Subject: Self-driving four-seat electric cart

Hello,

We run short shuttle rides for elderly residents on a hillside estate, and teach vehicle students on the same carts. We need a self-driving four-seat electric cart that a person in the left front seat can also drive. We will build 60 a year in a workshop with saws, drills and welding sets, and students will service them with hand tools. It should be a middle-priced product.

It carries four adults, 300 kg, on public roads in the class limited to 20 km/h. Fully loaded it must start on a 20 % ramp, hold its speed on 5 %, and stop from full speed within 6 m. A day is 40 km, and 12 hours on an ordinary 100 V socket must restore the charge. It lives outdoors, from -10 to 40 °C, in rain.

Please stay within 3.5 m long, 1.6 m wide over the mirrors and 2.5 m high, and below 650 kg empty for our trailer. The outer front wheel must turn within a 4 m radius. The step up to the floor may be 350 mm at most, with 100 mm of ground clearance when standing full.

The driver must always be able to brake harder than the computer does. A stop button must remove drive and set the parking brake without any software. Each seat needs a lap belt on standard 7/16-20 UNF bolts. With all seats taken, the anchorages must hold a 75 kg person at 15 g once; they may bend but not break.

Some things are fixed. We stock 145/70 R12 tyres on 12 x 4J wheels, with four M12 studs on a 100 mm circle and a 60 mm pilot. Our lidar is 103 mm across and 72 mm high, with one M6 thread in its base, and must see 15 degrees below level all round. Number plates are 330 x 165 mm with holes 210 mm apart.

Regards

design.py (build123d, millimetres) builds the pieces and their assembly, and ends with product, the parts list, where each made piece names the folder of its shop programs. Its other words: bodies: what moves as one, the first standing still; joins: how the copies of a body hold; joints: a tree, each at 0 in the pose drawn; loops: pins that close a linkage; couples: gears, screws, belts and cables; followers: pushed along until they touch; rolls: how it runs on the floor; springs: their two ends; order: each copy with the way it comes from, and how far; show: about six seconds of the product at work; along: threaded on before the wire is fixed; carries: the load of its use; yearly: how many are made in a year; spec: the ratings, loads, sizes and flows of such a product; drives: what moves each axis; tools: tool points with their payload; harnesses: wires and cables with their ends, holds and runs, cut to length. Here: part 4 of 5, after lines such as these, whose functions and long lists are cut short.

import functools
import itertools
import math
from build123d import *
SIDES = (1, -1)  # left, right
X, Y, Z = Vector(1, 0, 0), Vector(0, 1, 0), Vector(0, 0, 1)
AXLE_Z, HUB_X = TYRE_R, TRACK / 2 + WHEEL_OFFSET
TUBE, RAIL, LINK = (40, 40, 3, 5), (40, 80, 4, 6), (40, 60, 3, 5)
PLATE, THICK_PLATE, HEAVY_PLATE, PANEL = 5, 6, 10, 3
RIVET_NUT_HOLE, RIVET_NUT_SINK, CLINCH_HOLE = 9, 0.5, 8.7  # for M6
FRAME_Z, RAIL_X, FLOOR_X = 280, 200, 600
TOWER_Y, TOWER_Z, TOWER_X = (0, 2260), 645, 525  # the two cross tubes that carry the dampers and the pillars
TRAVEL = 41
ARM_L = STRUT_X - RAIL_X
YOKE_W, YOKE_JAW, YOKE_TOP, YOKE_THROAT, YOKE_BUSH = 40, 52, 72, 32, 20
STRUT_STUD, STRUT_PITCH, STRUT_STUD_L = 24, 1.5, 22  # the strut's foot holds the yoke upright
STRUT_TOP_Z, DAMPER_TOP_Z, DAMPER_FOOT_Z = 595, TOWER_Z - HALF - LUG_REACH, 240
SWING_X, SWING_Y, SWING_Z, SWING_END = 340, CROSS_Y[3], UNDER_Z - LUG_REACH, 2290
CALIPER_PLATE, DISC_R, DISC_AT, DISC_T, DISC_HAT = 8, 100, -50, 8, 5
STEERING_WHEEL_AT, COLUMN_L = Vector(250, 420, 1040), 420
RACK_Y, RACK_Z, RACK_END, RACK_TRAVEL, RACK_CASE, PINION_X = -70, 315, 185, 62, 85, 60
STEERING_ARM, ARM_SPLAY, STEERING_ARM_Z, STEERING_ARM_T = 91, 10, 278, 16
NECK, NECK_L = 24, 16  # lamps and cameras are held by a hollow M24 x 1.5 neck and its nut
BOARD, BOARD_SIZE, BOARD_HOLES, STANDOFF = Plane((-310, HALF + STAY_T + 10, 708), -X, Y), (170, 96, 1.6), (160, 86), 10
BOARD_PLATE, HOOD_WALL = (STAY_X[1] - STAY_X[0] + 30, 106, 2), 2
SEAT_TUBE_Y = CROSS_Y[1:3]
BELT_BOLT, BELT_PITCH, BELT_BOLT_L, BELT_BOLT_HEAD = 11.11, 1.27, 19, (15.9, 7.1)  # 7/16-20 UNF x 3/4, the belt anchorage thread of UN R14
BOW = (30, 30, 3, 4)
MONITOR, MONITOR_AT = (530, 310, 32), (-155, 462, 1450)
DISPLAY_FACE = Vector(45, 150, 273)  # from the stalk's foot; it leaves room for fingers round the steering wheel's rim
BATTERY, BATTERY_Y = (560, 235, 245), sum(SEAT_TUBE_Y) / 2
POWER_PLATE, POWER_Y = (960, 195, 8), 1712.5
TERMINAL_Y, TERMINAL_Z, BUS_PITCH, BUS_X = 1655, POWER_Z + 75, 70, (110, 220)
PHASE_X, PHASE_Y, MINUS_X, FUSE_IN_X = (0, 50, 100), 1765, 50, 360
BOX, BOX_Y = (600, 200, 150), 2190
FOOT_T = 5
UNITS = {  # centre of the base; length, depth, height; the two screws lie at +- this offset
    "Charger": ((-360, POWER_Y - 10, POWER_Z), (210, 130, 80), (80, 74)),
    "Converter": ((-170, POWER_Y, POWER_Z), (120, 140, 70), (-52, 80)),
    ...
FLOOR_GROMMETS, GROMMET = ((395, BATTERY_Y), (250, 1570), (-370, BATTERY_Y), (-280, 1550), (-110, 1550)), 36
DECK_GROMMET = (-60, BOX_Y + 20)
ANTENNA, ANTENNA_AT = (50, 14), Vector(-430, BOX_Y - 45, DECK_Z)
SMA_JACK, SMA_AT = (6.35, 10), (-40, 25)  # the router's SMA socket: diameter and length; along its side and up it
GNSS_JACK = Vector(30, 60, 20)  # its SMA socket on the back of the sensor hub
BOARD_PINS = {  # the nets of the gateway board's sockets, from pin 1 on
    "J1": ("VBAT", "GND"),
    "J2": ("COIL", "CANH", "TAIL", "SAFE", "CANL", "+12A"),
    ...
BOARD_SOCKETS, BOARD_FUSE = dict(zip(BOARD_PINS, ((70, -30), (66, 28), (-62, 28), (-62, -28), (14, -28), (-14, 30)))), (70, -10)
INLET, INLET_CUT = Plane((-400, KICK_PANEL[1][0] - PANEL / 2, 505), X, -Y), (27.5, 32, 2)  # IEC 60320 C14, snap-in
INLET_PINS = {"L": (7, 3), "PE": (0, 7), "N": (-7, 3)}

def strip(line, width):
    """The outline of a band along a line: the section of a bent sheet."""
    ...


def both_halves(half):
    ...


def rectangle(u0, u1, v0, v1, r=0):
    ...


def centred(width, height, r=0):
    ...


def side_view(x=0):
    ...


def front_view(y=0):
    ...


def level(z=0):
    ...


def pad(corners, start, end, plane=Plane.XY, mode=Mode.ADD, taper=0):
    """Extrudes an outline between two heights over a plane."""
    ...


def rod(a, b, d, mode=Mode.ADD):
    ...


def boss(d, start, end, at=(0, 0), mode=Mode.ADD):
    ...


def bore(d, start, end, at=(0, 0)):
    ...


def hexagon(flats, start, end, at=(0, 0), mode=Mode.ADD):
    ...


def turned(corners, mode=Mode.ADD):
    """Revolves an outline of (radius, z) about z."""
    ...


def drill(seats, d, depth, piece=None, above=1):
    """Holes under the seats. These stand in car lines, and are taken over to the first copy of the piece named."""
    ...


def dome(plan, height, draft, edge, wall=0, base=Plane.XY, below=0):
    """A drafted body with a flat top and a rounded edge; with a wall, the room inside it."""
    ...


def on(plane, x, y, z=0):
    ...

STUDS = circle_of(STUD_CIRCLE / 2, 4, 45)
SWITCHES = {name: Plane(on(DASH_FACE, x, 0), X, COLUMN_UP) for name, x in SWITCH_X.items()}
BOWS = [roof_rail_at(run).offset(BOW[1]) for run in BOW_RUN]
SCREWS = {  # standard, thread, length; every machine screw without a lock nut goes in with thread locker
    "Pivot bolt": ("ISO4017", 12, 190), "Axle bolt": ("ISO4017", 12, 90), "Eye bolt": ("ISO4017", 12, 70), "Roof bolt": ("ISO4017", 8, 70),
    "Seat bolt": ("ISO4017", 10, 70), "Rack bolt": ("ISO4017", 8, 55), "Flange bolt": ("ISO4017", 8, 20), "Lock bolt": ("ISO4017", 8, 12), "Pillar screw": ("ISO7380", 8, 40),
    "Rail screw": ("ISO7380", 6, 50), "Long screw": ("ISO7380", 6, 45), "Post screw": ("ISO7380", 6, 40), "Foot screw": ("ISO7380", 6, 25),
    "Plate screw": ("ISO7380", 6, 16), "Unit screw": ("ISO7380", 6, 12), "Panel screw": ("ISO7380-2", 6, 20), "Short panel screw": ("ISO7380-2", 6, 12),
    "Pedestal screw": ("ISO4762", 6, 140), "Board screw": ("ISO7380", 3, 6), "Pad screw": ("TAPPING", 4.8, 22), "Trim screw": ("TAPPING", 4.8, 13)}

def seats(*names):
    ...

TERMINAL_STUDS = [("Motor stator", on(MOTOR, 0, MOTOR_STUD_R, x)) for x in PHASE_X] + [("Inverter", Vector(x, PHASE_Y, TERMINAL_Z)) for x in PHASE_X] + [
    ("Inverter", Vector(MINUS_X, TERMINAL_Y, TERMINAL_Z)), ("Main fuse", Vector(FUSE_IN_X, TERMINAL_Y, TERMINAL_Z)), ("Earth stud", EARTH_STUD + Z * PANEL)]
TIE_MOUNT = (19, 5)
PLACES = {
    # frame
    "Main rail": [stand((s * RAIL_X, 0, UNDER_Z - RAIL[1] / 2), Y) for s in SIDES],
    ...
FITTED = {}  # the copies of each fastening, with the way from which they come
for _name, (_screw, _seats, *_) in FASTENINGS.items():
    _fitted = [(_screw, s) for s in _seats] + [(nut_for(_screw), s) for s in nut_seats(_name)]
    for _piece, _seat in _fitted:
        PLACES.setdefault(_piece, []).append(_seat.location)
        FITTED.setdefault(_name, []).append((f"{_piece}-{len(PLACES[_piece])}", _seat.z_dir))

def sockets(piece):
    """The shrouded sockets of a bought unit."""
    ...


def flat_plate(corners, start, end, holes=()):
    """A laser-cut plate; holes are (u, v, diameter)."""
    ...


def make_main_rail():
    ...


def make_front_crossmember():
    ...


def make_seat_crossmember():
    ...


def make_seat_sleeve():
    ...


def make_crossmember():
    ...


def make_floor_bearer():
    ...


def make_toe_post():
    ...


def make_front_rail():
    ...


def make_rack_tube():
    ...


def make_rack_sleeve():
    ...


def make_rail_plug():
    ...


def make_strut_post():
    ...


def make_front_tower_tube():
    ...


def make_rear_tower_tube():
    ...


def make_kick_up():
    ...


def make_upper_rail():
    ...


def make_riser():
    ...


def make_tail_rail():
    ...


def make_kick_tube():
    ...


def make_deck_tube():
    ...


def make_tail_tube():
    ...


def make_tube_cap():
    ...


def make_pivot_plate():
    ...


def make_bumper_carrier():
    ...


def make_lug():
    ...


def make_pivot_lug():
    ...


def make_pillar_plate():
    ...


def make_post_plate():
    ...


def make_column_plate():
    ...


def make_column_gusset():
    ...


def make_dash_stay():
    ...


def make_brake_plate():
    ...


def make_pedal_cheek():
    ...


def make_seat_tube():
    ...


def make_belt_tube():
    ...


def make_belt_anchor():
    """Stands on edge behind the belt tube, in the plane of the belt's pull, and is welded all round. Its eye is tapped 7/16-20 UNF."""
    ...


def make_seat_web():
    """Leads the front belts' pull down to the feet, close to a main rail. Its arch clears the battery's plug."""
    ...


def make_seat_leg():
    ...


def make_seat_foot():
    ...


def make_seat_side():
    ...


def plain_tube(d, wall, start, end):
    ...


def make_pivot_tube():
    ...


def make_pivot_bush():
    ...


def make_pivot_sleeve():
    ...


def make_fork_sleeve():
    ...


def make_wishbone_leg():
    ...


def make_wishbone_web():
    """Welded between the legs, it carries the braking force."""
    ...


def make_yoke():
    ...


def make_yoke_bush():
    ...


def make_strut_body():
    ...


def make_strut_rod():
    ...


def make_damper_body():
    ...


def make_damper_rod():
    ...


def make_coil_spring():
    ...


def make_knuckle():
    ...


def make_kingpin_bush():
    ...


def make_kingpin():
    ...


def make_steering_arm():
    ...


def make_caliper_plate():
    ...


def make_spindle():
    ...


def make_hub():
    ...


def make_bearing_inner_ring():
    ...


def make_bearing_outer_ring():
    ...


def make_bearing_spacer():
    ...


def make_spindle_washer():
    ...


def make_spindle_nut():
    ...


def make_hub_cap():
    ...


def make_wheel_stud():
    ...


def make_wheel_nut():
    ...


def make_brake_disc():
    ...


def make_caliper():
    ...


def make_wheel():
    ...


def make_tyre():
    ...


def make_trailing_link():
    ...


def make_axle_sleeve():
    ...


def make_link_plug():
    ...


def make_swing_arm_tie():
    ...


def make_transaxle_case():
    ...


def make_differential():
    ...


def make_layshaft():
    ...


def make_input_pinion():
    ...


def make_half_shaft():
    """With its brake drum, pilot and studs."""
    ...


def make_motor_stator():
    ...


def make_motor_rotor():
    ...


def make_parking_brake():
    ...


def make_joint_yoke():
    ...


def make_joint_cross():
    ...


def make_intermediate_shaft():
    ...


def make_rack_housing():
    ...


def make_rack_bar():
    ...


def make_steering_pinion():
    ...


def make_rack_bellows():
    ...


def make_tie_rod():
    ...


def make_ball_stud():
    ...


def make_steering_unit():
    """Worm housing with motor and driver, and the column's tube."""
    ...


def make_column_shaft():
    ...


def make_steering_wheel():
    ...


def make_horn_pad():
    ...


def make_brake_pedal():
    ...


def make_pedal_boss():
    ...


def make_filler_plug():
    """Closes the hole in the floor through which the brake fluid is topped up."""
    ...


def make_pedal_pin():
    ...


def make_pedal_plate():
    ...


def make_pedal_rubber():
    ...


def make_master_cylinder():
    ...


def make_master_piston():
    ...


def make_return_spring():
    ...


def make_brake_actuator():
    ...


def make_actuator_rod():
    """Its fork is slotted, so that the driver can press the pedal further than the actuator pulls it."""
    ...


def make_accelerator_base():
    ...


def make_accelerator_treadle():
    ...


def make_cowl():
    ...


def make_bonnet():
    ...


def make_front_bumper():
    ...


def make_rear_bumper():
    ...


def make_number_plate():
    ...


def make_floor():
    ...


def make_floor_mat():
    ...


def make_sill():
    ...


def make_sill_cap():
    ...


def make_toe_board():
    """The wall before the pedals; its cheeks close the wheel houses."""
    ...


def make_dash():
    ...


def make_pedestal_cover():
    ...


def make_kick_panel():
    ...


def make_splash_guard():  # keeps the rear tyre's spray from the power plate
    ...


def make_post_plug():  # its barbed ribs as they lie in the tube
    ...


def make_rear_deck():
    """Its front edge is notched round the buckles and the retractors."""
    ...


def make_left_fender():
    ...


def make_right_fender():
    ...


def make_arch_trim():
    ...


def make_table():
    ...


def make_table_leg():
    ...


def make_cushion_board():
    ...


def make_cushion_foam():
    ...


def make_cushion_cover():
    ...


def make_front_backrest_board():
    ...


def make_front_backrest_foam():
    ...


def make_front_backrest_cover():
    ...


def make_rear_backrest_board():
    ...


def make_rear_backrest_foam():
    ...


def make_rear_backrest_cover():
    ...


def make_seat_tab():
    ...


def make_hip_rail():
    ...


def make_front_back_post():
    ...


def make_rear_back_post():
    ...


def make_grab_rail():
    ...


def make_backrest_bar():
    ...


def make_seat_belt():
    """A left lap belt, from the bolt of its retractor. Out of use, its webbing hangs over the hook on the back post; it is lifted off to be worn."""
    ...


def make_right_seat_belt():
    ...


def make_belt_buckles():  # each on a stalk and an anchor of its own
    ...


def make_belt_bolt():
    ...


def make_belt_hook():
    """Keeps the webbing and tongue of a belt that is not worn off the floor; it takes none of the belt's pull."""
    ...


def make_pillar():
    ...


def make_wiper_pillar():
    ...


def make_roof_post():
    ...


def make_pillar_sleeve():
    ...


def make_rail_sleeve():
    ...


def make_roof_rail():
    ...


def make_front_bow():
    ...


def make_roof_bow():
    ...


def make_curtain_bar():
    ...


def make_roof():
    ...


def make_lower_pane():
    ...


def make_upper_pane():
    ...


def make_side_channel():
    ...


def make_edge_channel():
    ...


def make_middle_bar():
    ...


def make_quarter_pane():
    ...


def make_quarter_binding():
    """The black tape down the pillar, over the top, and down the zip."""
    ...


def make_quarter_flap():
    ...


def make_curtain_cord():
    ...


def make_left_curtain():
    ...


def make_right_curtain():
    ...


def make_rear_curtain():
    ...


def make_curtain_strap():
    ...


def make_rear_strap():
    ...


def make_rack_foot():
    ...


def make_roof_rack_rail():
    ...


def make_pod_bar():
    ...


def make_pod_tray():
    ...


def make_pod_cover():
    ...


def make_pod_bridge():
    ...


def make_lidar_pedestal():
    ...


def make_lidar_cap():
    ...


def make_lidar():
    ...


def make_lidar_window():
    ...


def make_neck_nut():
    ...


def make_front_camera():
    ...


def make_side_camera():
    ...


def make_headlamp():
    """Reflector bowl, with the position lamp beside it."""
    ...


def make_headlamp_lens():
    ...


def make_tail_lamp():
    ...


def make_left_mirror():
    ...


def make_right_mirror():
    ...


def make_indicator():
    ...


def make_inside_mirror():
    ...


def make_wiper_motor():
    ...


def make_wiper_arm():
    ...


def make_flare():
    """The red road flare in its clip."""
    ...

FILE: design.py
# ---------------------------------------------------------------- electrics

def cased_unit(name, fins=0, posts=()):
    """A bought unit on its mounting flange, with its cooling fins, M8 terminal posts and sockets."""
    (x, y, z), (length, depth, height), (u, v) = UNITS[name]
    with BuildPart() as unit:
        pad(centred(length, 2 * v + 16, 6), 0, FOOT_T)
        pad(centred(length, depth, 8), 0, height)
        for k in range(fins):
            at = length * ((k + 1) / (fins + 1) - 0.5)
            pad(rectangle(at - 4, at + 4, -depth, depth), height - 12, height, mode=Mode.SUBTRACT)
        for px, py in posts:
            boss(20, height, TERMINAL_Z - z, (px - x, py - y))
            if px in (MINUS_X, FUSE_IN_X) or py == PHASE_Y:
                boss(8, height, TERMINAL_Z - z + 14, (px - x, py - y))
        if posts:
            drill(seats("bus bars"), 8, 15, name)
        drill(seats(name), 6.6, FOOT_T, name)
        sockets(name)
    return unit.part


def make_charger():
    return cased_unit("Charger", 11)


def make_converter():
    return cased_unit("Converter", 6)


def make_inverter():
    return cased_unit("Inverter", posts=[(BUS_X[0], TERMINAL_Y), (MINUS_X, TERMINAL_Y), *((x, PHASE_Y) for x in PHASE_X)])


def make_contactor():
    return cased_unit("Contactor", posts=[(BUS_X[0] + BUS_PITCH, TERMINAL_Y), (BUS_X[1], TERMINAL_Y)])


def make_main_fuse():
    return cased_unit("Main fuse", posts=[(BUS_X[1] + BUS_PITCH, TERMINAL_Y), (FUSE_IN_X, TERMINAL_Y)])


def make_computer():
    return cased_unit("Computer", 13)


def make_router():
    jack = Vector(-UNITS["Router"][1][0] / 2, *SMA_AT)
    with BuildPart() as router:
        add(cased_unit("Router"))
        rod(jack, jack - X * SMA_JACK[1], SMA_JACK[0])
    return router.part


def make_antenna():
    d, height = ANTENNA
    with BuildPart() as antenna:
        turned([(0, 0), (d / 2, 0), (d / 2, height, 4), (0, height)])
    return antenna.part


def make_gnss_antenna():
    return make_antenna()


def make_sensor_hub():
    """Satellite receiver, gyro and the switch that feeds lidar and cameras."""
    with BuildPart() as unit:
        pad(centred(140, 40, 6), 0, FOOT_T)
        add(dome(centred(100, 120, 10), 70, 0, 6))
        drill(seats("sensor hub"), 6.6, FOOT_T, "Sensor hub")
        sockets("Sensor hub")
        rod(GNSS_JACK, GNSS_JACK + Y * SMA_JACK[1], SMA_JACK[0])
    return unit.part


def make_battery():
    length, depth, height = BATTERY
    with BuildPart() as battery:
        add(dome(centred(length, depth, 14), height, 0, 8))
        pad(centred(300, SEAT_TUBE_Y[1] - SEAT_TUBE_Y[0] + 30, 8), 0, FOOT_T)
        for s in SIDES:
            pad(rectangle(s * 210 - 18, s * 210 + 18, -55, 55, 10), height - 22, height, mode=Mode.SUBTRACT)  # lifting grips
        drill(seats("battery"), 6.6, FOOT_T, "Battery")
        sockets("Battery")
    return battery.part


def make_power_plate():
    with BuildPart() as plate:
        pad(centred(*POWER_PLATE[:2], 8), 0, POWER_PLATE[2])
        drill(seats("power plate"), 6.6, POWER_PLATE[2], "Power plate")
        drill(seats("Charger", "Converter", "Inverter", "Contactor", "Main fuse"), 6, 14, "Power plate")
    return plate.part


def make_bus_bar():
    return flat_plate(rectangle(-13, BUS_PITCH + 13, -13, 13, 5), 0, PANEL, [(0, 0, 9), (BUS_PITCH, 0, 9)])


def make_box_tray():
    y = BOX[1] / 2 - PANEL / 2
    with BuildPart() as tray:
        pad(strip(both_halves(((y, 36), (y, PANEL / 2, 5.5))), PANEL), -BOX[0] / 2 + 10, BOX[0] / 2 - 10, side_view())
        drill(seats("Computer", "Router"), 7.5, 9, "Box tray")
        drill(seats("box cover"), CLINCH_HOLE, 9, "Box tray")
        bore(GROMMET + 12, 0, PANEL, (DECK_GROMMET[0], DECK_GROMMET[1] - BOX_Y))
    return tray.part

def make_box_cover():
    length, depth, height = BOX
    with BuildPart() as cover:
        pad(strip(both_halves(((depth / 2 + 1, 8), (depth / 2 + 1, height, 3))), 2), -length / 2 + 5, length / 2 - 5, side_view())
        pad(strip(both_halves(((length / 2, 8), (length / 2, height, 3))), 2), -depth / 2 + 4, depth / 2 - 4, front_view())
        for y in range(-60, 61, 20):  # vents
            pad(rectangle(y - 3, y + 3, 70, 125, 2.5), -length, length, side_view(), Mode.SUBTRACT)
        pad(rectangle(-60, 60, 0, 50, 8), -length, 0, side_view(), Mode.SUBTRACT)  # way for the roof cables and the antenna's lead
        drill(seats("box cover"), 6.6, 3, "Box cover")
    return cover.part


def make_gateway_board():
    with BuildPart() as board:
        pad(centred(*BOARD_SIZE[:2]), 0, BOARD_SIZE[2])
        drill(seats("board"), 3.2, 2, "Gateway board")
    return board.part


def make_board_plate():
    with BuildPart() as plate:
        pad(centred(*BOARD_PLATE[:2], 5), 0, BOARD_PLATE[2])
        drill(seats("board plate"), 7.5, 5, "Board plate")
        drill(seats("board"), 4.2, 14, "Board plate")
    return plate.part


def make_board_hood():
    """Keeps road spray off the board; plugs and fuse are reached through windows on the side away from the wheel."""
    length, width, top = BOARD_SIZE[0] + 4, BOARD_SIZE[1] + 4, STANDOFF + 14
    with BuildPart() as hood:
        pad(centred(*BOARD_PLATE[:2], 5), BOARD_PLATE[2], BOARD_PLATE[2] + HOOD_WALL)
        pad(centred(length + 2 * HOOD_WALL, width + 2 * HOOD_WALL, 4), BOARD_PLATE[2], top + HOOD_WALL)
        pad(centred(length, width, 2), 0, top, mode=Mode.SUBTRACT)
        for (x, y), half in (*((at, 0.75 * len(BOARD_PINS[ref]) + 5) for ref, at in BOARD_SOCKETS.items()), (BOARD_FUSE, 5)):
            pad(rectangle(x - half, x + half, y - 9, y + 9, 1), top, top + HOOD_WALL, mode=Mode.SUBTRACT)
        drill(seats("board plate"), 7.5, HOOD_WALL, "Board hood")
    return hood.part


def make_charge_inlet():
    width, height, r = INLET_CUT
    with BuildPart() as inlet:
        pad(centred(31, 36, 2), 0, 3)
        pad(centred(width - 0.4, height - 0.4, r + 0.3), -24, 0)
        pad(both_halves(((12.3, -3.3), (12.3, 8.3), (7.3, 13.3))), -13.5, 3, mode=Mode.SUBTRACT)
        pad(rectangle(-12, 12, -14, -6), 2.5, 3, mode=Mode.SUBTRACT)  # fuse drawer
        for x, y in INLET_PINS.values():  # pins and tabs
            pad(rectangle(x - 1, x + 1, y - 2, y + 2), -14, 1.5)
            pad(rectangle(x - 0.4, x + 0.4, y - 3.15, y + 3.15), -32, -23)
        for s in SIDES:  # snaps
            pad([(s * (width / 2 + u), -PANEL - v) for u, v in ((-0.5, 0.1), (0.7, 0.1), (-0.5, 7))], -4, 4, front_view())
    return inlet.part


def make_earth_stud():
    with BuildPart() as stud:
        turned([(0, 0), (9, 0), (9, PANEL), (4, PANEL), (4, PANEL + 14), (0, PANEL + 14)])
    return stud.part


def make_standoff():
    return plain_tube(4.2, 0.6, 0, STANDOFF)


def switch_body():
    """What all 22 mm panel switches share: collar, threaded body and contact block."""
    turned([(0, -42), (10, -42), (10, -14), (11, -14), (11, 0), (14.75, 0), (14.75, 11, 1.5), (0, 11)])


def make_stop_button():
    with BuildPart() as button:
        switch_body()
        turned([(0, 11), (9, 11), (9, 20), (20, 20), (20, 39, 9), (0, 39)])
    return button.part


def rotary_switch(grip):
    with BuildPart() as switch:
        switch_body()
        pad(grip, 11, 32)
    return switch.part


def make_key_switch():
    return rotary_switch(centred(3, 22, 1))


def make_selector():
    return rotary_switch(centred(9, 28, 4))


def make_light_switch():
    return rotary_switch(centred(9, 28, 4))


def make_switch_nut():
    return plain_tube(29, 3.5, -6, 0)


def make_display():
    with BuildPart() as display:
        pad(rectangle(-40, 20, -33, 33, 12), 0, FOOT_T)
        with BuildLine() as stalk:
            FilletPolyline((0, 0, 2), (0, 0, 150), DISPLAY_FACE - (0, 11, 3), radius=60)
        sweep(level(2) * Face(Wire.make_circle(8)), stalk.wire())
        add(dome(centred(200, 115, 10), 24, 8, 8, base=Plane(DISPLAY_FACE, X, -Y)))
        drill(seats("display"), 6.6, FOOT_T, "Display")
    return display.part


def make_monitor():
    width, height, depth = MONITOR
    with BuildPart() as monitor:
        add(dome(centred(width, height, 14), depth, 5, 8, base=Plane((0, 0, depth), X, -Z)))
        pad(centred(width - 24, height - 24), depth - 1.5, depth, mode=Mode.SUBTRACT)
        drill(seats("monitor"), 6, 14, "Monitor")
        sockets("Monitor")
    return monitor.part


def make_monitor_hanger():
    bow = Plane(on(BOWS[0], 0, 0, -BOW[1] / 2 - PLATE / 2) - Vector(0, *MONITOR_AT[1:]), X, BOWS[0].z_dir)
    knee, tip = on(bow, 0, (-PLATE / 2 - bow.origin.Y) / bow.y_dir.Y), on(bow, 0, 14)
    with BuildPart() as hanger:
        pad(strip(((-PLATE / 2, -65), (knee.Y, knee.Z, 1.5 * PLATE), (tip.Y, tip.Z)), PLATE), -25, 25, side_view())
        drill(seats("monitor", "monitor hangers"), 6.6, PLATE, "Monitor hanger")
    return hanger.part


def make_guide_sensor():
    with BuildPart() as sensor:
        pad(centred(2 * RAIL_X + 36, 36, 8), -8, 0)
        pad(centred(2 * RAIL_X - 40, 60, 10), -45, 0)
        drill(seats("guide sensor"), 6.6, 8, "Guide sensor")
        sockets("Guide sensor")
    return sensor.part


def make_horn():
    with BuildPart() as horn:
        pad(rectangle(-12, 12, -34, 12, 3), 0, 4)
        pad(rectangle(-12, 12, -34, -30), 0, 60)
        rod((0, -32, 55), (0, -58, 55), 80)
        bore(6.6, 0, 4)
    return horn.part


def make_tie_mount():
    side, height = TIE_MOUNT
    with BuildPart() as mount:
        pad(centred(side, side, 2), 0, 1.5)
        pad(centred(12, 5), 0, height)
        pad(centred(6, 6), 1.5, height - 1.5, mode=Mode.SUBTRACT)
    return mount.part


def make_grommet():
    r = GROMMET / 2
    with BuildPart() as grommet:
        turned([(r - 3, -3), (r, -3), (r + 1.2, 0), (r, 0), (r, PANEL), (r + 4, PANEL), (r + 4, PANEL + 2), (r - 3, PANEL + 2)])
    return grommet.part


# ---------------------------------------------------------------- fasteners

RIVET_NUT_L, RIVET_NUT_THREAD = {"Rivet nut": 14, "Bumper nut": 18}, 6.5
HEXAGONS = {6: (10, 4, 5.2), 8: (13, 5.3, 6.8), 10: (16, 6.4, 8.4), 12: (18, 7.5, 10.8)}  # flats, height of a head, height of a nut
ROUND_HEADS = {("ISO7380", 3): (5.7, 1.65, 2), ("ISO7380", 6): (10.5, 3.3, 4), ("ISO7380", 8): (14, 4.4, 5), ("ISO4762", 6): (10, 6, 5),
               ("ISO7380-2", 6): (13.6, 3.3, 4), ("TAPPING", 4.8): (9.1, 4, 3)}  # diameter, height, drive


def make_screw(name):
    standard, d, length = SCREWS[name]
    tip = 0.8 * d if standard == "TAPPING" else 0.6
    with BuildPart() as screw:
        turned([(0, -length), (d / 2 - min(tip, 0.4 * d), -length), (d / 2, tip - length), (d / 2, 0), (0, 0)])
        if standard == "ISO4017":
            hexagon(HEXAGONS[d][0], 0, HEXAGONS[d][1])
        else:
            head, height, drive = ROUND_HEADS[standard, d]
            rim, crown = {"ISO7380": (0.3, 0.5), "ISO7380-2": (0.35, 0.45), "ISO4762": (0.9, 0.9), "TAPPING": (0.6, 0.67)}[standard]
            turned([(0, 0), (head / 2, 0), (head / 2, rim * height), (crown * head / 2, height), (0, height)])
            hexagon(drive, 0.4 * height, height, mode=Mode.SUBTRACT)
    return screw.part


def make_lock_nut(d):
    flats, _, height = HEXAGONS[d]
    with BuildPart() as nut:
        hexagon(flats, 0, height)
        boss(0.85 * flats, height, height + 0.3 * d)
        bore(d, 0, 2 * height)
    return nut.part


def rivet_nut(length):
    """Flush in its countersink; drawn before its neck is folded behind the wall."""
    r = RIVET_NUT_HOLE / 2
    with BuildPart() as nut:
        turned([(3.6, 0), (r + RIVET_NUT_SINK, 0), (r, -RIVET_NUT_SINK), (r, -length), (3, -length), (3, RIVET_NUT_THREAD - length), (3.6, RIVET_NUT_THREAD - length)])
    return nut.part


def make_rivet_nut():
    return rivet_nut(RIVET_NUT_L["Rivet nut"])


def make_bumper_nut():
    return rivet_nut(RIVET_NUT_L["Bumper nut"])


def make_clinch_nut():
    with BuildPart() as nut:
        turned([(3, -0.9), (CLINCH_HOLE / 2, -0.9), (CLINCH_HOLE / 2, 0), (5.5, 0), (5.5, 4), (3, 4)])
    return nut.part


def placed(name, piece):
    return [place * piece for place in PLACES[name]]


if __name__ == "__main__":
    assembly = Compound(children=[
        *placed("Main rail", make_main_rail()),  # Main rail
        *placed("Rail plug", make_rail_plug()),  # Rail plug
        *placed("Front crossmember", make_front_crossmember()),  # Front crossmember
        *placed("Seat crossmember", make_seat_crossmember()),  # Seat crossmember
        *placed("Seat sleeve", make_seat_sleeve()),  # Seat sleeve
        *placed("Crossmember", make_crossmember()),  # Crossmember
        *placed("Floor bearer", make_floor_bearer()),  # Floor bearer
        *placed("Toe post", make_toe_post()),  # Toe post
        *placed("Front rail", make_front_rail()),  # Front rail
        *placed("Rack tube", make_rack_tube()),  # Rack tube
        *placed("Strut post", make_strut_post()),  # Strut post
        *placed("Front tower tube", make_front_tower_tube()),  # Front tower tube
        *placed("Rear tower tube", make_rear_tower_tube()),  # Rear tower tube
        *placed("Kick-up", make_kick_up()),  # Kick-up
        *placed("Upper rail", make_upper_rail()),  # Upper rail
        *placed("Riser", make_riser()),  # Riser
        *placed("Tail rail", make_tail_rail()),  # Tail rail
        *placed("Kick tube", make_kick_tube()),  # Kick tube
        *placed("Deck tube", make_deck_tube()),  # Deck tube
        *placed("Tail tube", make_tail_tube()),  # Tail tube
        *placed("Tube cap", make_tube_cap()),  # Tube cap
        *placed("Pivot plate", make_pivot_plate()),  # Pivot plate
        *placed("Bumper carrier", make_bumper_carrier()),  # Bumper carrier
        *placed("Lug", make_lug()),  # Lug
        *placed("Pivot lug", make_pivot_lug()),  # Pivot lug
        *placed("Pillar plate", make_pillar_plate()),  # Pillar plate
        *placed("Post plate", make_post_plate()),  # Post plate
        *placed("Column plate", make_column_plate()),  # Column plate
        *placed("Column gusset", make_column_gusset()),  # Column gusset
        *placed("Dash stay", make_dash_stay()),  # Dash stay
        *placed("Brake plate", make_brake_plate()),  # Brake plate
        *placed("Pedal cheek", make_pedal_cheek()),  # Pedal cheek
        *placed("Seat tube", make_seat_tube()),  # Seat tube
        *placed("Belt tube", make_belt_tube()),  # Belt tube
        *placed("Belt anchor", make_belt_anchor()),  # Belt anchor
        *placed("Seat web", make_seat_web()),  # Seat web
        *placed("Seat leg", make_seat_leg()),  # Seat leg
        *placed("Seat foot", make_seat_foot()),  # Seat foot
        *placed("Seat side", make_seat_side()),  # Seat side
        *placed("Hip rail", make_hip_rail()),  # Hip rail
        *placed("Front back post", make_front_back_post()),  # Front back post
        *placed("Rear back post", make_rear_back_post()),  # Rear back post
        *placed("Post plug", make_post_plug()),  # Post plug
        *placed("Grab rail", make_grab_rail()),  # Grab rail
        *placed("Backrest bar", make_backrest_bar()),  # Backrest bar
        *placed("Pivot tube", make_pivot_tube()),  # Pivot tube
        *placed("Pivot bush", make_pivot_bush()),  # Pivot bush
        *placed("Wishbone leg", make_wishbone_leg()),  # Wishbone leg
        *placed("Wishbone web", make_wishbone_web()),  # Wishbone web
        *placed("Pivot sleeve", make_pivot_sleeve()),  # Pivot sleeve
        *placed("Fork sleeve", make_fork_sleeve()),  # Fork sleeve
        *placed("Yoke", make_yoke()),  # Yoke
        *placed("Yoke bush", make_yoke_bush()),  # Yoke bush
        *placed("Strut body", make_strut_body()),  # Strut body
        *placed("Strut rod", make_strut_rod()),  # Strut rod
        *placed("Damper body", make_damper_body()),  # Damper body
        *placed("Damper rod", make_damper_rod()),  # Damper rod
        *placed("Coil spring", make_coil_spring()),  # Coil spring
        *placed("Knuckle", make_knuckle()),  # Knuckle
        *placed("Kingpin bush", make_kingpin_bush()),  # Kingpin bush
        *placed("Kingpin", make_kingpin()),  # Kingpin
        *placed("Kingpin nut", make_lock_nut(12)),  # Kingpin nut
        *placed("Steering arm", make_steering_arm()),  # Steering arm
        *placed("Caliper plate", make_caliper_plate()),  # Caliper plate
        *placed("Spindle", make_spindle()),  # Spindle
        *placed("Hub", make_hub()),  # Hub
        *placed("Brake disc", make_brake_disc()),  # Brake disc
        *placed("Caliper", make_caliper()),  # Caliper
        *placed("Spindle nut", make_spindle_nut()),  # Spindle nut
        *placed("Bearing inner ring", make_bearing_inner_ring()),  # Bearing inner ring
        *placed("Bearing outer ring", make_bearing_outer_ring()),  # Bearing outer ring
        *placed("Bearing spacer", make_bearing_spacer()),  # Bearing spacer
        *placed("Spindle washer", make_spindle_washer()),  # Spindle washer
        *placed("Wheel stud", make_wheel_stud()),  # Wheel stud
        *placed("Wheel nut", make_wheel_nut()),  # Wheel nut
        *placed("Hub cap", make_hub_cap()),  # Hub cap
        *placed("Wheel", make_wheel()),  # Wheel
        *placed("Tyre", make_tyre()),  # Tyre
        *placed("Trailing link", make_trailing_link()),  # Trailing link
        *placed("Link plug", make_link_plug()),  # Link plug
        *placed("Axle sleeve", make_axle_sleeve()),  # Axle sleeve
        *placed("Swing arm tie", make_swing_arm_tie()),  # Swing arm tie
        *placed("Transaxle case", make_transaxle_case()),  # Transaxle case
        *placed("Differential", make_differential()),  # Differential
        *placed("Layshaft", make_layshaft()),  # Layshaft
        *placed("Half shaft", make_half_shaft()),  # Half shaft
        *placed("Input pinion", make_input_pinion()),  # Input pinion
        *placed("Motor stator", make_motor_stator()),  # Motor stator
        *placed("Motor rotor", make_motor_rotor()),  # Motor rotor
        *placed("Parking brake", make_parking_brake()),  # Parking brake
        *placed("Rack housing", make_rack_housing()),  # Rack housing
        *placed("Rack bar", make_rack_bar()),  # Rack bar
        *placed("Steering pinion", make_steering_pinion()),  # Steering pinion
        *placed("Rack sleeve", make_rack_sleeve()),  # Rack sleeve
        *placed("Rack bellows", make_rack_bellows()),  # Rack bellows
        *placed("Tie rod", make_tie_rod()),  # Tie rod
        *placed("Ball stud", make_ball_stud()),  # Ball stud
        *placed("Ball stud nut", make_lock_nut(12)),  # Ball stud nut
        *placed("Joint yoke", make_joint_yoke()),  # Joint yoke
        *placed("Joint cross", make_joint_cross()),  # Joint cross
        *placed("Intermediate shaft", make_intermediate_shaft()),  # Intermediate shaft
        *placed("Steering unit", make_steering_unit()),  # Steering unit
        *placed("Column shaft", make_column_shaft()),  # Column shaft
        *placed("Steering wheel", make_steering_wheel()),  # Steering wheel
        *placed("Horn pad", make_horn_pad()),  # Horn pad
        *placed("Steering wheel nut", make_lock_nut(12)),  # Steering wheel nut
        *placed("Brake pedal", make_brake_pedal()),  # Brake pedal
        *placed("Pedal boss", make_pedal_boss()),  # Pedal boss
        *placed("Filler plug", make_filler_plug()),  # Filler plug
        *placed("Pedal pin", make_pedal_pin()),  # Pedal pin
        *placed("Pedal plate", make_pedal_plate()),  # Pedal plate
        *placed("Pedal rubber", make_pedal_rubber()),  # Pedal rubber
        *placed("Master cylinder", make_master_cylinder()),  # Master cylinder
        *placed("Master piston", make_master_piston()),  # Master piston
        *placed("Return spring", make_return_spring()),  # Return spring
        *placed("Brake actuator", make_brake_actuator()),  # Brake actuator
        *placed("Actuator rod", make_actuator_rod()),  # Actuator rod
        *placed("Accelerator base", make_accelerator_base()),  # Accelerator base
        *placed("Accelerator treadle", make_accelerator_treadle()),  # Accelerator treadle
        *placed("Cowl", make_cowl()),  # Cowl
        *placed("Bonnet", make_bonnet()),  # Bonnet
        *placed("Dash", make_dash()),  # Dash
        *placed("Toe board", make_toe_board()),  # Toe board
        *placed("Left fender", make_left_fender()),  # Left fender
        *placed("Right fender", make_right_fender()),  # Right fender
        *placed("Kick panel", make_kick_panel()),  # Kick panel
        *placed("Rear deck", make_rear_deck()),  # Rear deck
        *placed("Front bumper", make_front_bumper()),  # Front bumper
        *placed("Roof", make_roof()),  # Roof
        *placed("Left mirror", make_left_mirror()),  # Left mirror
        *placed("Right mirror", make_right_mirror()),  # Right mirror
        *placed("Left curtain", make_left_curtain()),  # Left curtain
        *placed("Right curtain", make_right_curtain()),  # Right curtain
        *placed("Floor", make_floor()),  # Floor
        *placed("Floor mat", make_floor_mat()),  # Floor mat
        *placed("Sill", make_sill()),  # Sill
        *placed("Sill cap", make_sill_cap()),  # Sill cap
        *placed("Pedestal cover", make_pedestal_cover()),  # Pedestal cover
        *placed("Splash guard", make_splash_guard()),  # Splash guard
        *placed("Arch trim", make_arch_trim()),  # Arch trim
        *placed("Rear bumper", make_rear_bumper()),  # Rear bumper
        *placed("Number plate", make_number_plate()),  # Number plate
        *placed("Headlamp", make_headlamp()),  # Headlamp
        *placed("Headlamp lens", make_headlamp_lens()),  # Headlamp lens
        *placed("Tail lamp", make_tail_lamp()),  # Tail lamp
        *placed("Neck nut", make_neck_nut()),  # Neck nut
        *placed("Indicator", make_indicator()),  # Indicator
        *placed("Flare", make_flare()),  # Flare
        *placed("Table", make_table()),  # Table
        *placed("Table leg", make_table_leg()),  # Table leg
        *placed("Cushion board", make_cushion_board()),  # Cushion board
        *placed("Cushion foam", make_cushion_foam()),  # Cushion foam
        *placed("Cushion cover", make_cushion_cover()),  # Cushion cover
        *placed("Front backrest board", make_front_backrest_board()),  # Front backrest board
        *placed("Front backrest foam", make_front_backrest_foam()),  # Front backrest foam
        *placed("Front backrest cover", make_front_backrest_cover()),  # Front backrest cover
        *placed("Rear backrest board", make_rear_backrest_board()),  # Rear backrest board
        *placed("Rear backrest foam", make_rear_backrest_foam()),  # Rear backrest foam
        *placed("Rear backrest cover", make_rear_backrest_cover()),  # Rear backrest cover
        *placed("Seat tab", make_seat_tab()),  # Seat tab
        *placed("Seat belt", make_seat_belt()),  # Seat belt
        *placed("Right seat belt", make_right_seat_belt()),  # Right seat belt
        *placed("Belt buckles", make_belt_buckles()),  # Belt buckles
        *placed("Belt bolt", make_belt_bolt()),  # Belt bolt
        *placed("Belt hook", make_belt_hook()),  # Belt hook
        *placed("Pillar", make_pillar()),  # Pillar
        *placed("Wiper pillar", make_wiper_pillar()),  # Wiper pillar
        *placed("Roof post", make_roof_post()),  # Roof post
        *placed("Pillar sleeve", make_pillar_sleeve()),  # Pillar sleeve
        *placed("Rail sleeve", make_rail_sleeve()),  # Rail sleeve
        *placed("Roof rail", make_roof_rail()),  # Roof rail
        *placed("Front bow", make_front_bow()),  # Front bow
        *placed("Roof bow", make_roof_bow()),  # Roof bow
        *placed("Curtain bar", make_curtain_bar()),  # Curtain bar
        *placed("Lower pane", make_lower_pane()),  # Lower pane
        *placed("Upper pane", make_upper_pane()),  # Upper pane
        *placed("Side channel", make_side_channel()),  # Side channel
        *placed("Edge channel", make_edge_channel()),  # Edge channel
        *placed("Middle bar", make_middle_bar()),  # Middle bar
        *placed("Wiper motor", make_wiper_motor()),  # Wiper motor
        *placed("Wiper arm", make_wiper_arm()),  # Wiper arm
        *placed("Quarter pane", make_quarter_pane()),  # Quarter pane
        *placed("Quarter binding", make_quarter_binding()),  # Quarter binding
        *placed("Quarter flap", make_quarter_flap()),  # Quarter flap
        *placed("Curtain cord", make_curtain_cord()),  # Curtain cord
        *placed("Curtain strap", make_curtain_strap()),  # Curtain strap
        *placed("Rear curtain", make_rear_curtain()),  # Rear curtain
        *placed("Rear strap", make_rear_strap()),  # Rear strap
        *placed("Rack foot", make_rack_foot()),  # Rack foot
        *placed("Roof rack rail", make_roof_rack_rail()),  # Roof rack rail
        *placed("Pod bar", make_pod_bar()),  # Pod bar
        *placed("Pod tray", make_pod_tray()),  # Pod tray
        *placed("Pod cover", make_pod_cover()),  # Pod cover
        *placed("Pod bridge", make_pod_bridge()),  # Pod bridge
        *placed("Sensor hub", make_sensor_hub()),  # Sensor hub
        *placed("GNSS antenna", make_gnss_antenna()),  # GNSS antenna
        *placed("Lidar pedestal", make_lidar_pedestal()),  # Lidar pedestal
        *placed("Lidar cap", make_lidar_cap()),  # Lidar cap
        *placed("Lidar", make_lidar()),  # Lidar
        *placed("Lidar window", make_lidar_window()),  # Lidar window
        *placed("Front camera", make_front_camera()),  # Front camera
        *placed("Side camera", make_side_camera()),  # Side camera
        *placed("Monitor", make_monitor()),  # Monitor
        *placed("Monitor hanger", make_monitor_hanger()),  # Monitor hanger
        *placed("Inside mirror", make_inside_mirror()),  # Inside mirror
        *placed("Display", make_display()),  # Display
        *placed("Stop button", make_stop_button()),  # Stop button
        *placed("Key switch", make_key_switch()),  # Key switch
        *placed("Selector", make_selector()),  # Selector
        *placed("Light switch", make_light_switch()),  # Light switch
        *placed("Switch nut", make_switch_nut()),  # Switch nut
        *placed("Gateway board", make_gateway_board()),  # Gateway board
        *placed("Board plate", make_board_plate()),  # Board plate
        *placed("Board hood", make_board_hood()),  # Board hood
        *placed("Charge inlet", make_charge_inlet()),  # Charge inlet
        *placed("Earth stud", make_earth_stud()),  # Earth stud
        *placed("Terminal nut", make_lock_nut(8)),  # Terminal nut
        *placed("Standoff", make_standoff()),  # Standoff
        *placed("Guide sensor", make_guide_sensor()),  # Guide sensor
        *placed("Horn", make_horn()),  # Horn
        *placed("Battery", make_battery()),  # Battery
        *placed("Power plate", make_power_plate()),  # Power plate
        *placed("Bus bar", make_bus_bar()),  # Bus bar
        *placed("Charger", make_charger()),  # Charger
        *placed("Converter", make_converter()),  # Converter
        *placed("Inverter", make_inverter()),  # Inverter
        *placed("Contactor", make_contactor()),  # Contactor
        *placed("Main fuse", make_main_fuse()),  # Main fuse
        *placed("Computer", make_computer()),  # Computer
        *placed("Router", make_router()),  # Router
        *placed("Antenna", make_antenna()),  # Antenna
        *placed("Box tray", make_box_tray()),  # Box tray
        *placed("Box cover", make_box_cover()),  # Box cover
        *placed("Rivet nut", make_rivet_nut()),  # Rivet nut
        *placed("Bumper nut", make_bumper_nut()),  # Bumper nut
        *placed("Clinch nut", make_clinch_nut()),  # Clinch nut
        *placed("Tie mount", make_tie_mount()),  # Tie mount
        *placed("Grommet", make_grommet()),  # Grommet
        *placed("Pivot bolt", make_screw("Pivot bolt")),  # Pivot bolt
        *placed("Lock nut M12", make_lock_nut(12)),  # Lock nut M12
        *placed("Axle bolt", make_screw("Axle bolt")),  # Axle bolt
        *placed("Eye bolt", make_screw("Eye bolt")),  # Eye bolt
        *placed("Flange bolt", make_screw("Flange bolt")),  # Flange bolt
        *placed("Seat bolt", make_screw("Seat bolt")),  # Seat bolt
        *placed("Lock nut M10", make_lock_nut(10)),  # Lock nut M10
        *placed("Rack bolt", make_screw("Rack bolt")),  # Rack bolt
        *placed("Lock bolt", make_screw("Lock bolt")),  # Lock bolt
        *placed("Plate screw", make_screw("Plate screw")),  # Plate screw
        *placed("Foot screw", make_screw("Foot screw")),  # Foot screw
        *placed("Panel screw", make_screw("Panel screw")),  # Panel screw
        *placed("Lock nut M6", make_lock_nut(6)),  # Lock nut M6
        *placed("Short panel screw", make_screw("Short panel screw")),  # Short panel screw
        *placed("Unit screw", make_screw("Unit screw")),  # Unit screw
        *placed("Pedestal screw", make_screw("Pedestal screw")),  # Pedestal screw
        *placed("Rail screw", make_screw("Rail screw")),  # Rail screw
        *placed("Post screw", make_screw("Post screw")),  # Post screw
        *placed("Long screw", make_screw("Long screw")),  # Long screw
        *placed("Pillar screw", make_screw("Pillar screw")),  # Pillar screw
        *placed("Roof bolt", make_screw("Roof bolt")),  # Roof bolt
        *placed("Lock nut M8", make_lock_nut(8)),  # Lock nut M8
        *placed("Board screw", make_screw("Board screw")),  # Board screw
        *placed("Pad screw", make_screw("Pad screw")),  # Pad screw
        *placed("Trim screw", make_screw("Trim screw")),  # Trim screw
    ])


# ---------------------------------------------------------------- pieces

BLACK_PAINT, WHITE_PAINT, BLACK, WHITE, RUBBER = "#17181a paint", "#eceef0 paint", "#1d1e21 plastic", "#eceef0 plastic", "black rubber"
GREY, CREAM, ZINC, ALLOY, STEEL = "#34363a plastic", "#e9e4da plastic", "zinc steel", "aluminium", "steel"
TUBE_STEEL, PLATE_STEEL, SHEET_ALLOY, PROFILE_ALLOY = "structural steel S355", "mild steel S235", "aluminium 5052-H32", "aluminium 6063-T6"
MADE = (  # material, finish, pieces
    (TUBE_STEEL, BLACK_PAINT, ("Main rail", "Front crossmember", "Crossmember", "Floor bearer", "Toe post", "Front rail", "Rack tube", "Strut post", "Front tower tube",
                               "Rear tower tube", "Kick-up", "Upper rail", "Riser", "Tail rail", "Kick tube", "Deck tube", "Tail tube", "Seat tube", "Seat leg", "Pivot tube",
                               "Trailing link", "Swing arm tie", "Front bow", "Roof bow", "Curtain bar", "Knuckle", "Spindle", "Pedal boss", "Pillar plate", "Post plate",
                               "Column plate", "Column gusset", "Dash stay", "Steering arm", "Backrest bar", "Front back post", "Rear back post", "Pivot plate", "Pivot lug",
                               "Seat crossmember", "Belt tube", "Belt anchor", "Seat web", "Seat foot")),
    (PLATE_STEEL, BLACK_PAINT, ("Tube cap", "Bumper carrier", "Lug", "Brake plate", "Pedal cheek", "Seat side", "Hip rail", "Wishbone leg",
                                "Wishbone web", "Caliper plate", "Brake pedal", "Pedal plate", "Roof rail", "Table leg", "Seat tab", "Monitor hanger")),
    (TUBE_STEEL, WHITE_PAINT, ("Pillar", "Wiper pillar", "Roof post")),
    (TUBE_STEEL, ZINC, ("Yoke", "Bearing spacer")),
    ("steel C45", ZINC, ("Hub", "Kingpin")),
    ("spring steel", BLACK_PAINT, ("Coil spring", "Return spring")),
    ("stainless steel 304", "stainless steel", ("Grab rail",)),
    ("copper", "copper", ("Bus bar",)),
    (SHEET_ALLOY, ALLOY, ("Power plate", "Board plate", "Pod bridge")),
    (SHEET_ALLOY, BLACK_PAINT, ("Floor", "Toe board", "Kick panel", "Box tray", "Box cover")),
    (SHEET_ALLOY, "#ffc20a paint", ("Number plate",)),
    (PROFILE_ALLOY, "#303134 paint", ("Sill",)),
    (PROFILE_ALLOY, BLACK_PAINT, ("Side channel", "Edge channel", "Middle bar")),
    (PROFILE_ALLOY, ALLOY, ("Roof rack rail", "Pod bar")),
    ("aluminium 6061-T6", "#2f74b8 paint", ("Lidar cap",)),
    ("ASA", WHITE, ("Cowl", "Bonnet", "Left fender", "Right fender", "Roof")),
    ("ASA", "#d9dbdc plastic", ("Pod tray", "Pod cover")),
    ("ABS", BLACK, ("Dash", "Pedestal cover", "Rear deck", "Splash guard", "Arch trim", "Sill cap", "Rack foot")),
    ("HDPE", "#2b2c30 plastic", ("Front bumper", "Rear bumper")),
    ("PA12", WHITE, ("Lidar pedestal",)),
    ("PA12", BLACK, ("Board hood",)),
    ("rubber EPDM", "#38383a rubber", ("Floor mat", "Pedal rubber")),
    ("plywood", "#e9e4da paint", ("Cushion board", "Front backrest board", "Rear backrest board")),
    ("plywood", "oak", ("Table",)),
    ("foam", "#e6dcae foam", ("Cushion foam", "Front backrest foam", "Rear backrest foam")),
    ("leather", CREAM, ("Cushion cover", "Front backrest cover", "Rear backrest cover")),
    ("PET", "clear", ("Quarter pane",)),
    ("fabric", "black fabric", ("Quarter binding",)),
    ("fabric", WHITE, ("Quarter flap",)),
    ("FR4", "green plastic", ("Gateway board",)))

TRANSAXLE = "transaxle gearbox 16.25:1 with differential, half shafts and 160 drum brakes"
TRACTION_MOTOR = "AC traction motor 48 V 4 kW, 13 N m rated, 50 peak, 3200 rpm, with spring-applied brake and encoder"
RACK_SET = "steering rack set, 124 stroke in 3 turns, with bellows and tie rods"
SHAFT_SET = "steering intermediate shaft with two universal joints, 17 serration"
COLUMN_UNIT = "steering servo motor 12 V 360 W with 16:1 worm, column, angle sensor and CAN driver"
ACTUATOR = "linear actuator 12 V 100 W, 1 kN, current limit fixed at 0.5 kN, 30 stroke, with position sensor and CAN driver"
STRUT, DAMPER = f"strut damper, {2 * TRAVEL} stroke, with end stops and M{STRUT_STUD} x {STRUT_PITCH} foot", f"coil-over damper, {2 * TRAVEL} stroke, with end stops"
MASTER, PEDAL_UNIT = "tandem brake master cylinder 14 with reservoir and pressure switch", "accelerator pedal 5 V with hall sensor and return spring"
ROAD_WHEEL, WIPER_UNIT, LAMP = "alloy wheel 12 x 4J 4 x 100 with tyre 145/70 R12", "wiper motor 12 V 18 W with self-locking worm gear, arm and blade", "LED headlamp 12 V 18 W with position lamp"
LIDAR_UNIT, WHEEL_SET, MIRROR_SET = "lidar, 16 beams, PoE 48 V 8 W", "steering wheel 350 with horn pad", "side mirror with LED indicator 12 V 3 W"
BOUGHT = {  # as ordered, material, finish, grams
    "Transaxle case": (TRANSAXLE, ALLOY, ALLOY, 13000), "Differential": (TRANSAXLE, STEEL, STEEL, 5500), "Layshaft": (TRANSAXLE, STEEL, STEEL, 1900),
    "Input pinion": (TRANSAXLE, STEEL, STEEL, 450), "Half shaft": (TRANSAXLE, STEEL, "blackened steel", 4800),
    "Motor stator": (TRACTION_MOTOR, STEEL, ALLOY, 16000), "Motor rotor": (TRACTION_MOTOR, STEEL, STEEL, 9000),
    "Parking brake": (TRACTION_MOTOR, STEEL, "blackened steel", 3200),
    "Rack housing": (RACK_SET, ALLOY, ALLOY, 700), "Rack bar": (RACK_SET, STEEL, STEEL, 1200), "Steering pinion": (RACK_SET, STEEL, STEEL, 120),
    "Rack bellows": (RACK_SET, "rubber", RUBBER, 40), "Tie rod": (RACK_SET, STEEL, ZINC, 340), "Ball stud": (RACK_SET, STEEL, STEEL, 80),
    "Joint yoke": (SHAFT_SET, STEEL, ZINC, 180), "Joint cross": (SHAFT_SET, STEEL, STEEL, 75), "Intermediate shaft": (SHAFT_SET, STEEL, ZINC, 650),
    "Steering unit": (COLUMN_UNIT, ALLOY, BLACK_PAINT, 5200), "Column shaft": (COLUMN_UNIT, STEEL, STEEL, 1600),
    "Steering wheel": (WHEEL_SET, "PP", BLACK, 1500), "Horn pad": (WHEEL_SET, "PP", GREY, 90),
    "Strut body": (STRUT, STEEL, BLACK_PAINT, 1300), "Strut rod": (STRUT, STEEL, "chrome", 600),
    "Damper body": (DAMPER, STEEL, BLACK_PAINT, 1500), "Damper rod": (DAMPER, STEEL, "chrome", 600),
    "Pivot bush": ("flanged suspension bush 16 x 24 x 35", "acetal (POM)", BLACK, 16), "Yoke bush": ("plain bush 16 x 20 x 40.4", "sintered bronze", "bronze", 34),
    "Kingpin bush": ("flanged bush 16 x 20 x 27", "sintered bronze", "bronze", 30),
    "Bearing inner ring": ("BEARING 6205", STEEL, STEEL, 45), "Bearing outer ring": ("BEARING 6205", STEEL, STEEL, 85),
    "Spindle washer": ("thrust washer 21 x 33 x 3", STEEL, ZINC, 12), "Spindle nut": ("all-metal locking axle nut M20 x 1.5", STEEL, ZINC, 36),
    "Hub cap": ("hub cap 52", "PP", "chrome", 12), "Wheel stud": ("knurled wheel stud M12 x 1.5 x 43", STEEL, ZINC, 45), "Wheel nut": ("capped wheel nut M12 x 1.5", STEEL, "chrome", 32),
    "Brake disc": ("brake disc 200 x 8, 4 x 100", "cast iron", "blackened steel", 2000), "Caliper": ("hydraulic brake caliper with pads", ALLOY, "blackened steel", 900),
    "Master cylinder": (MASTER, ALLOY, ALLOY, 600), "Master piston": (MASTER, STEEL, STEEL, 120),
    "Brake actuator": (ACTUATOR, ALLOY, ALLOY, 1900), "Actuator rod": (ACTUATOR, STEEL, "chrome", 350),
    "Filler plug": ("blanking grommet for a 50 hole", "rubber", RUBBER, 12), "Pedal pin": ("grooved pin 8 x 28", STEEL, STEEL, 11),
    "Accelerator base": (PEDAL_UNIT, "PA6-GF30", BLACK, 200), "Accelerator treadle": (PEDAL_UNIT, "PA6-GF30", BLACK, 190),
    "Wheel": (ROAD_WHEEL, ALLOY, "#c9ccd0 paint", 4400), "Tyre": (ROAD_WHEEL, "rubber", "#232427 rubber", 5000),
    "Headlamp": (LAMP, ALLOY, "chrome", 320), "Headlamp lens": (LAMP, "PC", "clear", 55), "Tail lamp": ("LED tail and stop lamp 12 V 4 W", "PC", "#b3201c plastic", 140),
    "Indicator": (MIRROR_SET, "PC", "#a8481a plastic", 70), "Neck nut": ("gland nut M24 x 1.5", "PA6", BLACK, 3),
    "Left mirror": (MIRROR_SET, "PP", BLACK, 650), "Right mirror": (MIRROR_SET, "PP", BLACK, 650), "Inside mirror": ("inside mirror 280", "PP", GREY, 330),
    "Wiper motor": (WIPER_UNIT, ALLOY, BLACK, 350), "Wiper arm": (WIPER_UNIT, STEEL, BLACK_PAINT, 220),
    "Lower pane": ("laminated glass 1058 x 520 x 5", "glass", "clear", 6880), "Upper pane": ("laminated glass 1058 x 464 x 5", "glass", "clear", 6140),
    "Seat belt": ("lap belt with sealed retractor, left", STEEL, BLACK, 600), "Right seat belt": ("lap belt with sealed retractor, right", STEEL, BLACK, 600),
    "Belt buckles": ("lap belt buckle on a 150 stalk", STEEL, BLACK, 260), "Belt hook": ("strap hook 24 x 60", "PP", BLACK, 16),
    "Belt bolt": ("seat belt bolt 7/16-20 UNF x 3/4, grade 8, with thread lock", STEEL, ZINC, 26),
    "Flare": ("road flare in its clip", "PP", "#d8342c plastic", 170),
    "Left curtain": ("side rain curtain, rolled, left", "fabric", "#7d8187 plastic", 2600), "Right curtain": ("side rain curtain, rolled, right", "fabric", "#7d8187 plastic", 2600),
    "Rear curtain": ("rear rain curtain, rolled", "fabric", "#4a4c4f plastic", 1600), "Curtain cord": ("elastic cord with hook", "fabric", WHITE, 15),
    "Curtain strap": ("webbing strap 25 x 500", "fabric", "black fabric", 15), "Rear strap": ("webbing strap 25 x 700", "fabric", "black fabric", 20),
    "Battery": ("LiFePO4 battery 51.2 V 130 Ah with management board, thermistors and fused outlets", STEEL, "#2a3f5c paint", 60000),
    "Charger": ("on-board charger, 100 V mains to 58 V 12 A, with CAN looped through", ALLOY, ALLOY, 2900), "Converter": ("DC converter 48 V to 12 V 60 A with enable input and fused outlets", ALLOY, ALLOY, 1700),
    "Inverter": ("AC motor controller 48 V 350 A with enable input, brake output and CAN", ALLOY, BLACK, 3100), "Contactor": ("contactor 48 V 200 A with precharge resistor, coil 12 V 10 W", "PA6", BLACK, 650),
    "Main fuse": ("fuse 58 V 150 A in its holder", "PA6", "#b3201c plastic", 260), "Computer": ("fanless driving computer 12 V 90 W with CAN", ALLOY, GREY, 4200),
    "Router": ("LTE router 12 V 60 W with PoE switch", ALLOY, GREY, 650), "Sensor hub": ("GNSS and inertial unit with PoE switch 48 V 6 W", ALLOY, GREY, 800),
    "Antenna": ("self-adhesive LTE puck antenna 50 with lead and SMA plug", "ABS", BLACK, 35),
    "GNSS antenna": ("self-adhesive active GNSS puck antenna 50 with its own ground plane, lead and SMA plug", "ABS", BLACK, 45),

    "Lidar": (LIDAR_UNIT, ALLOY, "#3d434b paint", 760), "Lidar window": (LIDAR_UNIT, "PC", "#0e1622 plastic", 70),
    "Front camera": ("stereo camera PoE 48 V 3 W", ALLOY, GREY, 170), "Side camera": ("camera PoE 48 V 2 W", ALLOY, GREY, 80),
    "Monitor": ("24 inch monitor PoE 48 V 20 W, VESA 200 x 100", "ABS", BLACK, 3200), "Display": ("8 inch CAN touch display 12 V 6 W on a stalk", "ABS", BLACK, 750),
    "Guide sensor": ("guide wire sensor 12 V 2 W", "ABS", BLACK, 1100), "Horn": ("disc horn 12 V 18 W", STEEL, BLACK_PAINT, 260),
    "Stop button": ("emergency stop button 22, two break contacts 6 A", "PA6", "#d8342c plastic", 60), "Key switch": ("key switch 22, three positions, two make contacts 6 A", "PA6", "chrome", 60),
    "Selector": ("selector switch 22, three positions, 6 A", "PA6", GREY, 45), "Light switch": ("rotary switch 22, 6 A", "PA6", GREY, 45),
    "Switch nut": ("ring nut M22 x 1", "PA6", BLACK, 2), "Standoff": ("STANDOFF M3x10", STEEL, ZINC, 0.5),
    "Post plug": ("ribbed tube plug for 28 x 2.5", "PP", BLACK, 3), "Rail plug": ("ribbed tube plug for 80 x 40 x 4", "PP", BLACK, 12), "Link plug": ("ribbed tube plug for 60 x 40 x 3", "PP", BLACK, 9),
    "Pillar sleeve": ("spacer sleeve for M8, 28 long", STEEL, ZINC, 16), "Rack sleeve": ("spacer sleeve for M8, 37 long", STEEL, ZINC, 21),
    "Rail sleeve": ("spacer sleeve for M8, 27 long", STEEL, ZINC, 15), "Axle sleeve": ("spacer sleeve for M12, 57 long", STEEL, ZINC, 45),
    "Seat sleeve": ("weld-in spacer sleeve for M10, 37 long, unplated", STEEL, BLACK_PAINT, 25),
    "Pivot sleeve": ("ground spacer sleeve 16 for M12, 150 long", STEEL, STEEL, 99), "Fork sleeve": ("ground spacer sleeve 16 for M12, 41 long", STEEL, STEEL, 27),
    "Rivet nut": ("blind rivet nut M6, reduced head, sheet 0.5-3, steel", STEEL, ZINC, 3.4), "Bumper nut": ("blind rivet nut M6, reduced head, sheet 3-5.5, steel", STEEL, ZINC, 4),
    "Clinch nut": ("CLINCH M6", STEEL, ZINC, 2.3), "Earth stud": ("flanged weld stud M8 x 14", STEEL, "copper", 11),
    "Charge inlet": ("IEC appliance inlet C14, 10 A, with fuse, snap-in for a 3 panel", "PA6", BLACK, 17),
    "Tie mount": ("self-adhesive cable tie mount 19 x 19", "PA6", BLACK, 0.8), "Grommet": ("grommet 30 for a 36 hole", "rubber", RUBBER, 6)}

PITCHES = {3: 0.5, 5: 0.8, 6: 1, 8: 1.25, 10: 1.5, 12: 1.75}


def xyz(point):
    return [round(value, 5) + 0 for value in Vector(point)]


def thread(d, start, end, male=False, pitch=None):
    return {"male": male, "d": d, "pitch": pitch or PITCHES[d], "from": xyz(start), "to": xyz(end)}


def tapped_under(piece, screws, d, grip, depth):
    local = [Plane(PLACES[piece][0].inverse() * s.location) for s in screws]
    return [thread(d, on(p, 0, 0, -grip), on(p, 0, 0, -depth)) for p in local]


THREADS = {
    "Transaxle case": tapped_under("Transaxle case", seats("motor"), 8, 8, 22), "Caliper": tapped_under("Caliper", seats("calipers")[:2], 8, CALIPER_PLATE, 24),
    "Rack housing": tapped_under("Rack housing", seats("rack"), 8, TUBE[1], 57), "Monitor": tapped_under("Monitor", seats("monitor"), 6, PLATE, 14),
    **{name: tapped_under(name, seats("bus bars")[first:last], 8, PANEL, 15) for name, first, last in (("Inverter", 0, 1), ("Contactor", 1, 3), ("Main fuse", 3, 4))},
    **{name: [thread(6, Z * (RIVET_NUT_THREAD - length), Z * -length)] for name, length in RIVET_NUT_L.items()},
    **{name: [thread(d, (0, 0, 0), Z * -length, True)] for name, (standard, d, length) in SCREWS.items() if standard == "ISO7380-2"},
    "Belt bolt": [thread(BELT_BOLT, (0, 0, 0), Z * -BELT_BOLT_L, True, BELT_PITCH)],
    "Joint yoke": [thread(8, (17, 0, 39), (7, 0, 39))], "Lidar": [thread(6, (0, 0, 0), Z * 10)],
    "Strut body": [thread(STRUT_STUD, Z * (AXLE_Z + YOKE_TOP - STRUT_TOP_Z), Z * (AXLE_Z + YOKE_TOP - STRUT_TOP_Z - STRUT_STUD_L), True, STRUT_PITCH)],
    "Ball stud": [thread(12, Z * (STEERING_ARM_Z - RACK_Z + 4), Z * (STEERING_ARM_Z - RACK_Z - 17), True)],
    "Column shaft": [thread(12, Z * (COLUMN_L - 36), Z * (COLUMN_L - 18), True)],
    "Wheel stud": [thread(12, (0, 0, 0), Z * 28, True, 1.5)], "Wheel nut": [thread(12, (0, 0, 0), Z * 17, pitch=1.5)],
    "Half shaft": [thread(12, (*at, 0), (*at, 28), True, 1.5) for at in STUDS],
    **{name: [thread(NECK, (0, 0, 0), Z * -NECK_L, True, 1.5)] for name in ("Headlamp", "Tail lamp", "Front camera", "Side camera")},
    **{name: [thread(22, (0, 0, 0), Z * -14, True, 1)] for name in SWITCHES},
    "Neck nut": [thread(NECK, (0, 0, 0), Z * -6, pitch=1.5)], "Switch nut": [thread(22, (0, 0, 0), Z * -6, pitch=1)],
    "Spindle nut": [thread(20, (0, 0, 0), Z * 10, pitch=1.5)]}
for _name, _at in TERMINAL_STUDS:
    _stud = Plane(PLACES[_name][0].inverse() * Pos(_at))
    THREADS.setdefault(_name, []).append(thread(8, _stud.origin, on(_stud, 0, 0, 14), True))

PIECES = {
    **{name: {"folder": name.lower().replace(" ", "_").replace("-", "_"), "material": material, "finish": finish} for material, finish, names in MADE for name in names},
    **{name: dict(zip(("bought", "material", "finish", "grams"), facts)) for name, facts in BOUGHT.items()},
    **{name: {"bought": f"{standard} {'' if standard == 'TAPPING' else 'M'}{d}x{length}", "finish": ZINC if standard == "ISO4017" else "blackened steel"}
       for name, (standard, d, length) in SCREWS.items()},
    **{name: {"bought": f"flanged button head screw M{d} x {length}", "material": STEEL, "finish": "blackened steel", "grams": round(2.5 + 0.18 * length, 1)}
       for name, (standard, d, length) in SCREWS.items() if standard == "ISO7380-2"},
    "Terminal nut": {"bought": "ISO7040 M8"},
    **{f"Lock nut M{d}": {"bought": f"ISO7040 M{d}"} for d in HEXAGONS},
    **{name: {"bought": "ISO7040 M12"} for name in ("Kingpin nut", "Ball stud nut", "Steering wheel nut")}}
for _name, _threads in THREADS.items():
    PIECES[_name]["threads"] = _threads
PIECES["Cowl"]["inside"] = BLACK


def copies(piece, *numbers):
    """The copies of a piece: those numbered, or all."""
    return [f"{piece}-{k}" for k in numbers or range(1, len(PLACES[piece]) + 1)] if isinstance(piece, str) else list(piece)


def every(*pieces):
    return [copy for piece in pieces for copy in copies(piece)]


def share(k, parts, *pieces):
    """The k-th of so many equal shares of each piece's copies."""
    return [copy for piece in map(copies, pieces) for copy in piece[k * len(piece) // parts:(k + 1) * len(piece) // parts]]


def screws(name):
    return [copy for copy, _ in FITTED[name][:len(seats(name))]]


def nuts(name):
    return [copy for copy, _ in FITTED[name][len(seats(name)):]]


# ---------------------------------------------------------------- what moves

HANDS = ("left", "right")
ARM_SWING = round(math.degrees(math.asin(TRAVEL / ARM_L)), 1)
AXLE_SWING = round(math.degrees(math.asin(TRAVEL / (TOWER_Y[1] - SWING_Y))), 1)
BODIES = {
    "frame": copies("Main rail"),
    "swing arm": every("Trailing link", "Swing arm tie", share(1, 2, "Pivot tube", "Pivot bush"), share(2, 3, "Lug"), "Transaxle case", "Motor stator", "Parking brake",
                       "Link plug", "Axle sleeve", copies("Terminal nut", 1, 2, 3), screws("axle"), nuts("axle"), screws("motor"), screws("dampers")[1::2], nuts("dampers")[1::2]),
    "differential": copies("Differential"), "layshaft": copies("Layshaft"), "rotor": every("Motor rotor", "Input pinion"),
    "column": every("Column shaft", "Steering wheel", "Horn pad", "Steering wheel nut", share(0, 2, "Joint yoke", screws("joint yokes"))),
    "upper cross": copies("Joint cross", 1), "intermediate shaft": copies("Intermediate shaft"), "lower cross": copies("Joint cross", 2),
    "pinion": every("Steering pinion", share(1, 2, "Joint yoke", screws("joint yokes"))), "rack": copies("Rack bar"),
    "brake pedal": every("Brake pedal", "Pedal boss", "Pedal pin", "Pedal plate", "Pedal rubber"), "master piston": copies("Master piston"),
    "actuator rod": copies("Actuator rod"), "accelerator": copies("Accelerator treadle"), "wiper": copies("Wiper arm")}


def joint(name, kind, parent, child, at, axis, span=None, **more):
    return {"name": name, "type": kind, "on": parent, "moves": child, "at": xyz(at), "axis": xyz(axis), **({"range": span} if span else {}), **more}


def loop(first, second, at, axis, **more):
    return {"between": [first, second], "at": xyz(at), "axis": xyz(axis), **more}


def spring(copy, first, start, second, end):
    return {"copy": copy, "from": [first, xyz(start)], "to": [second, xyz(end)]}
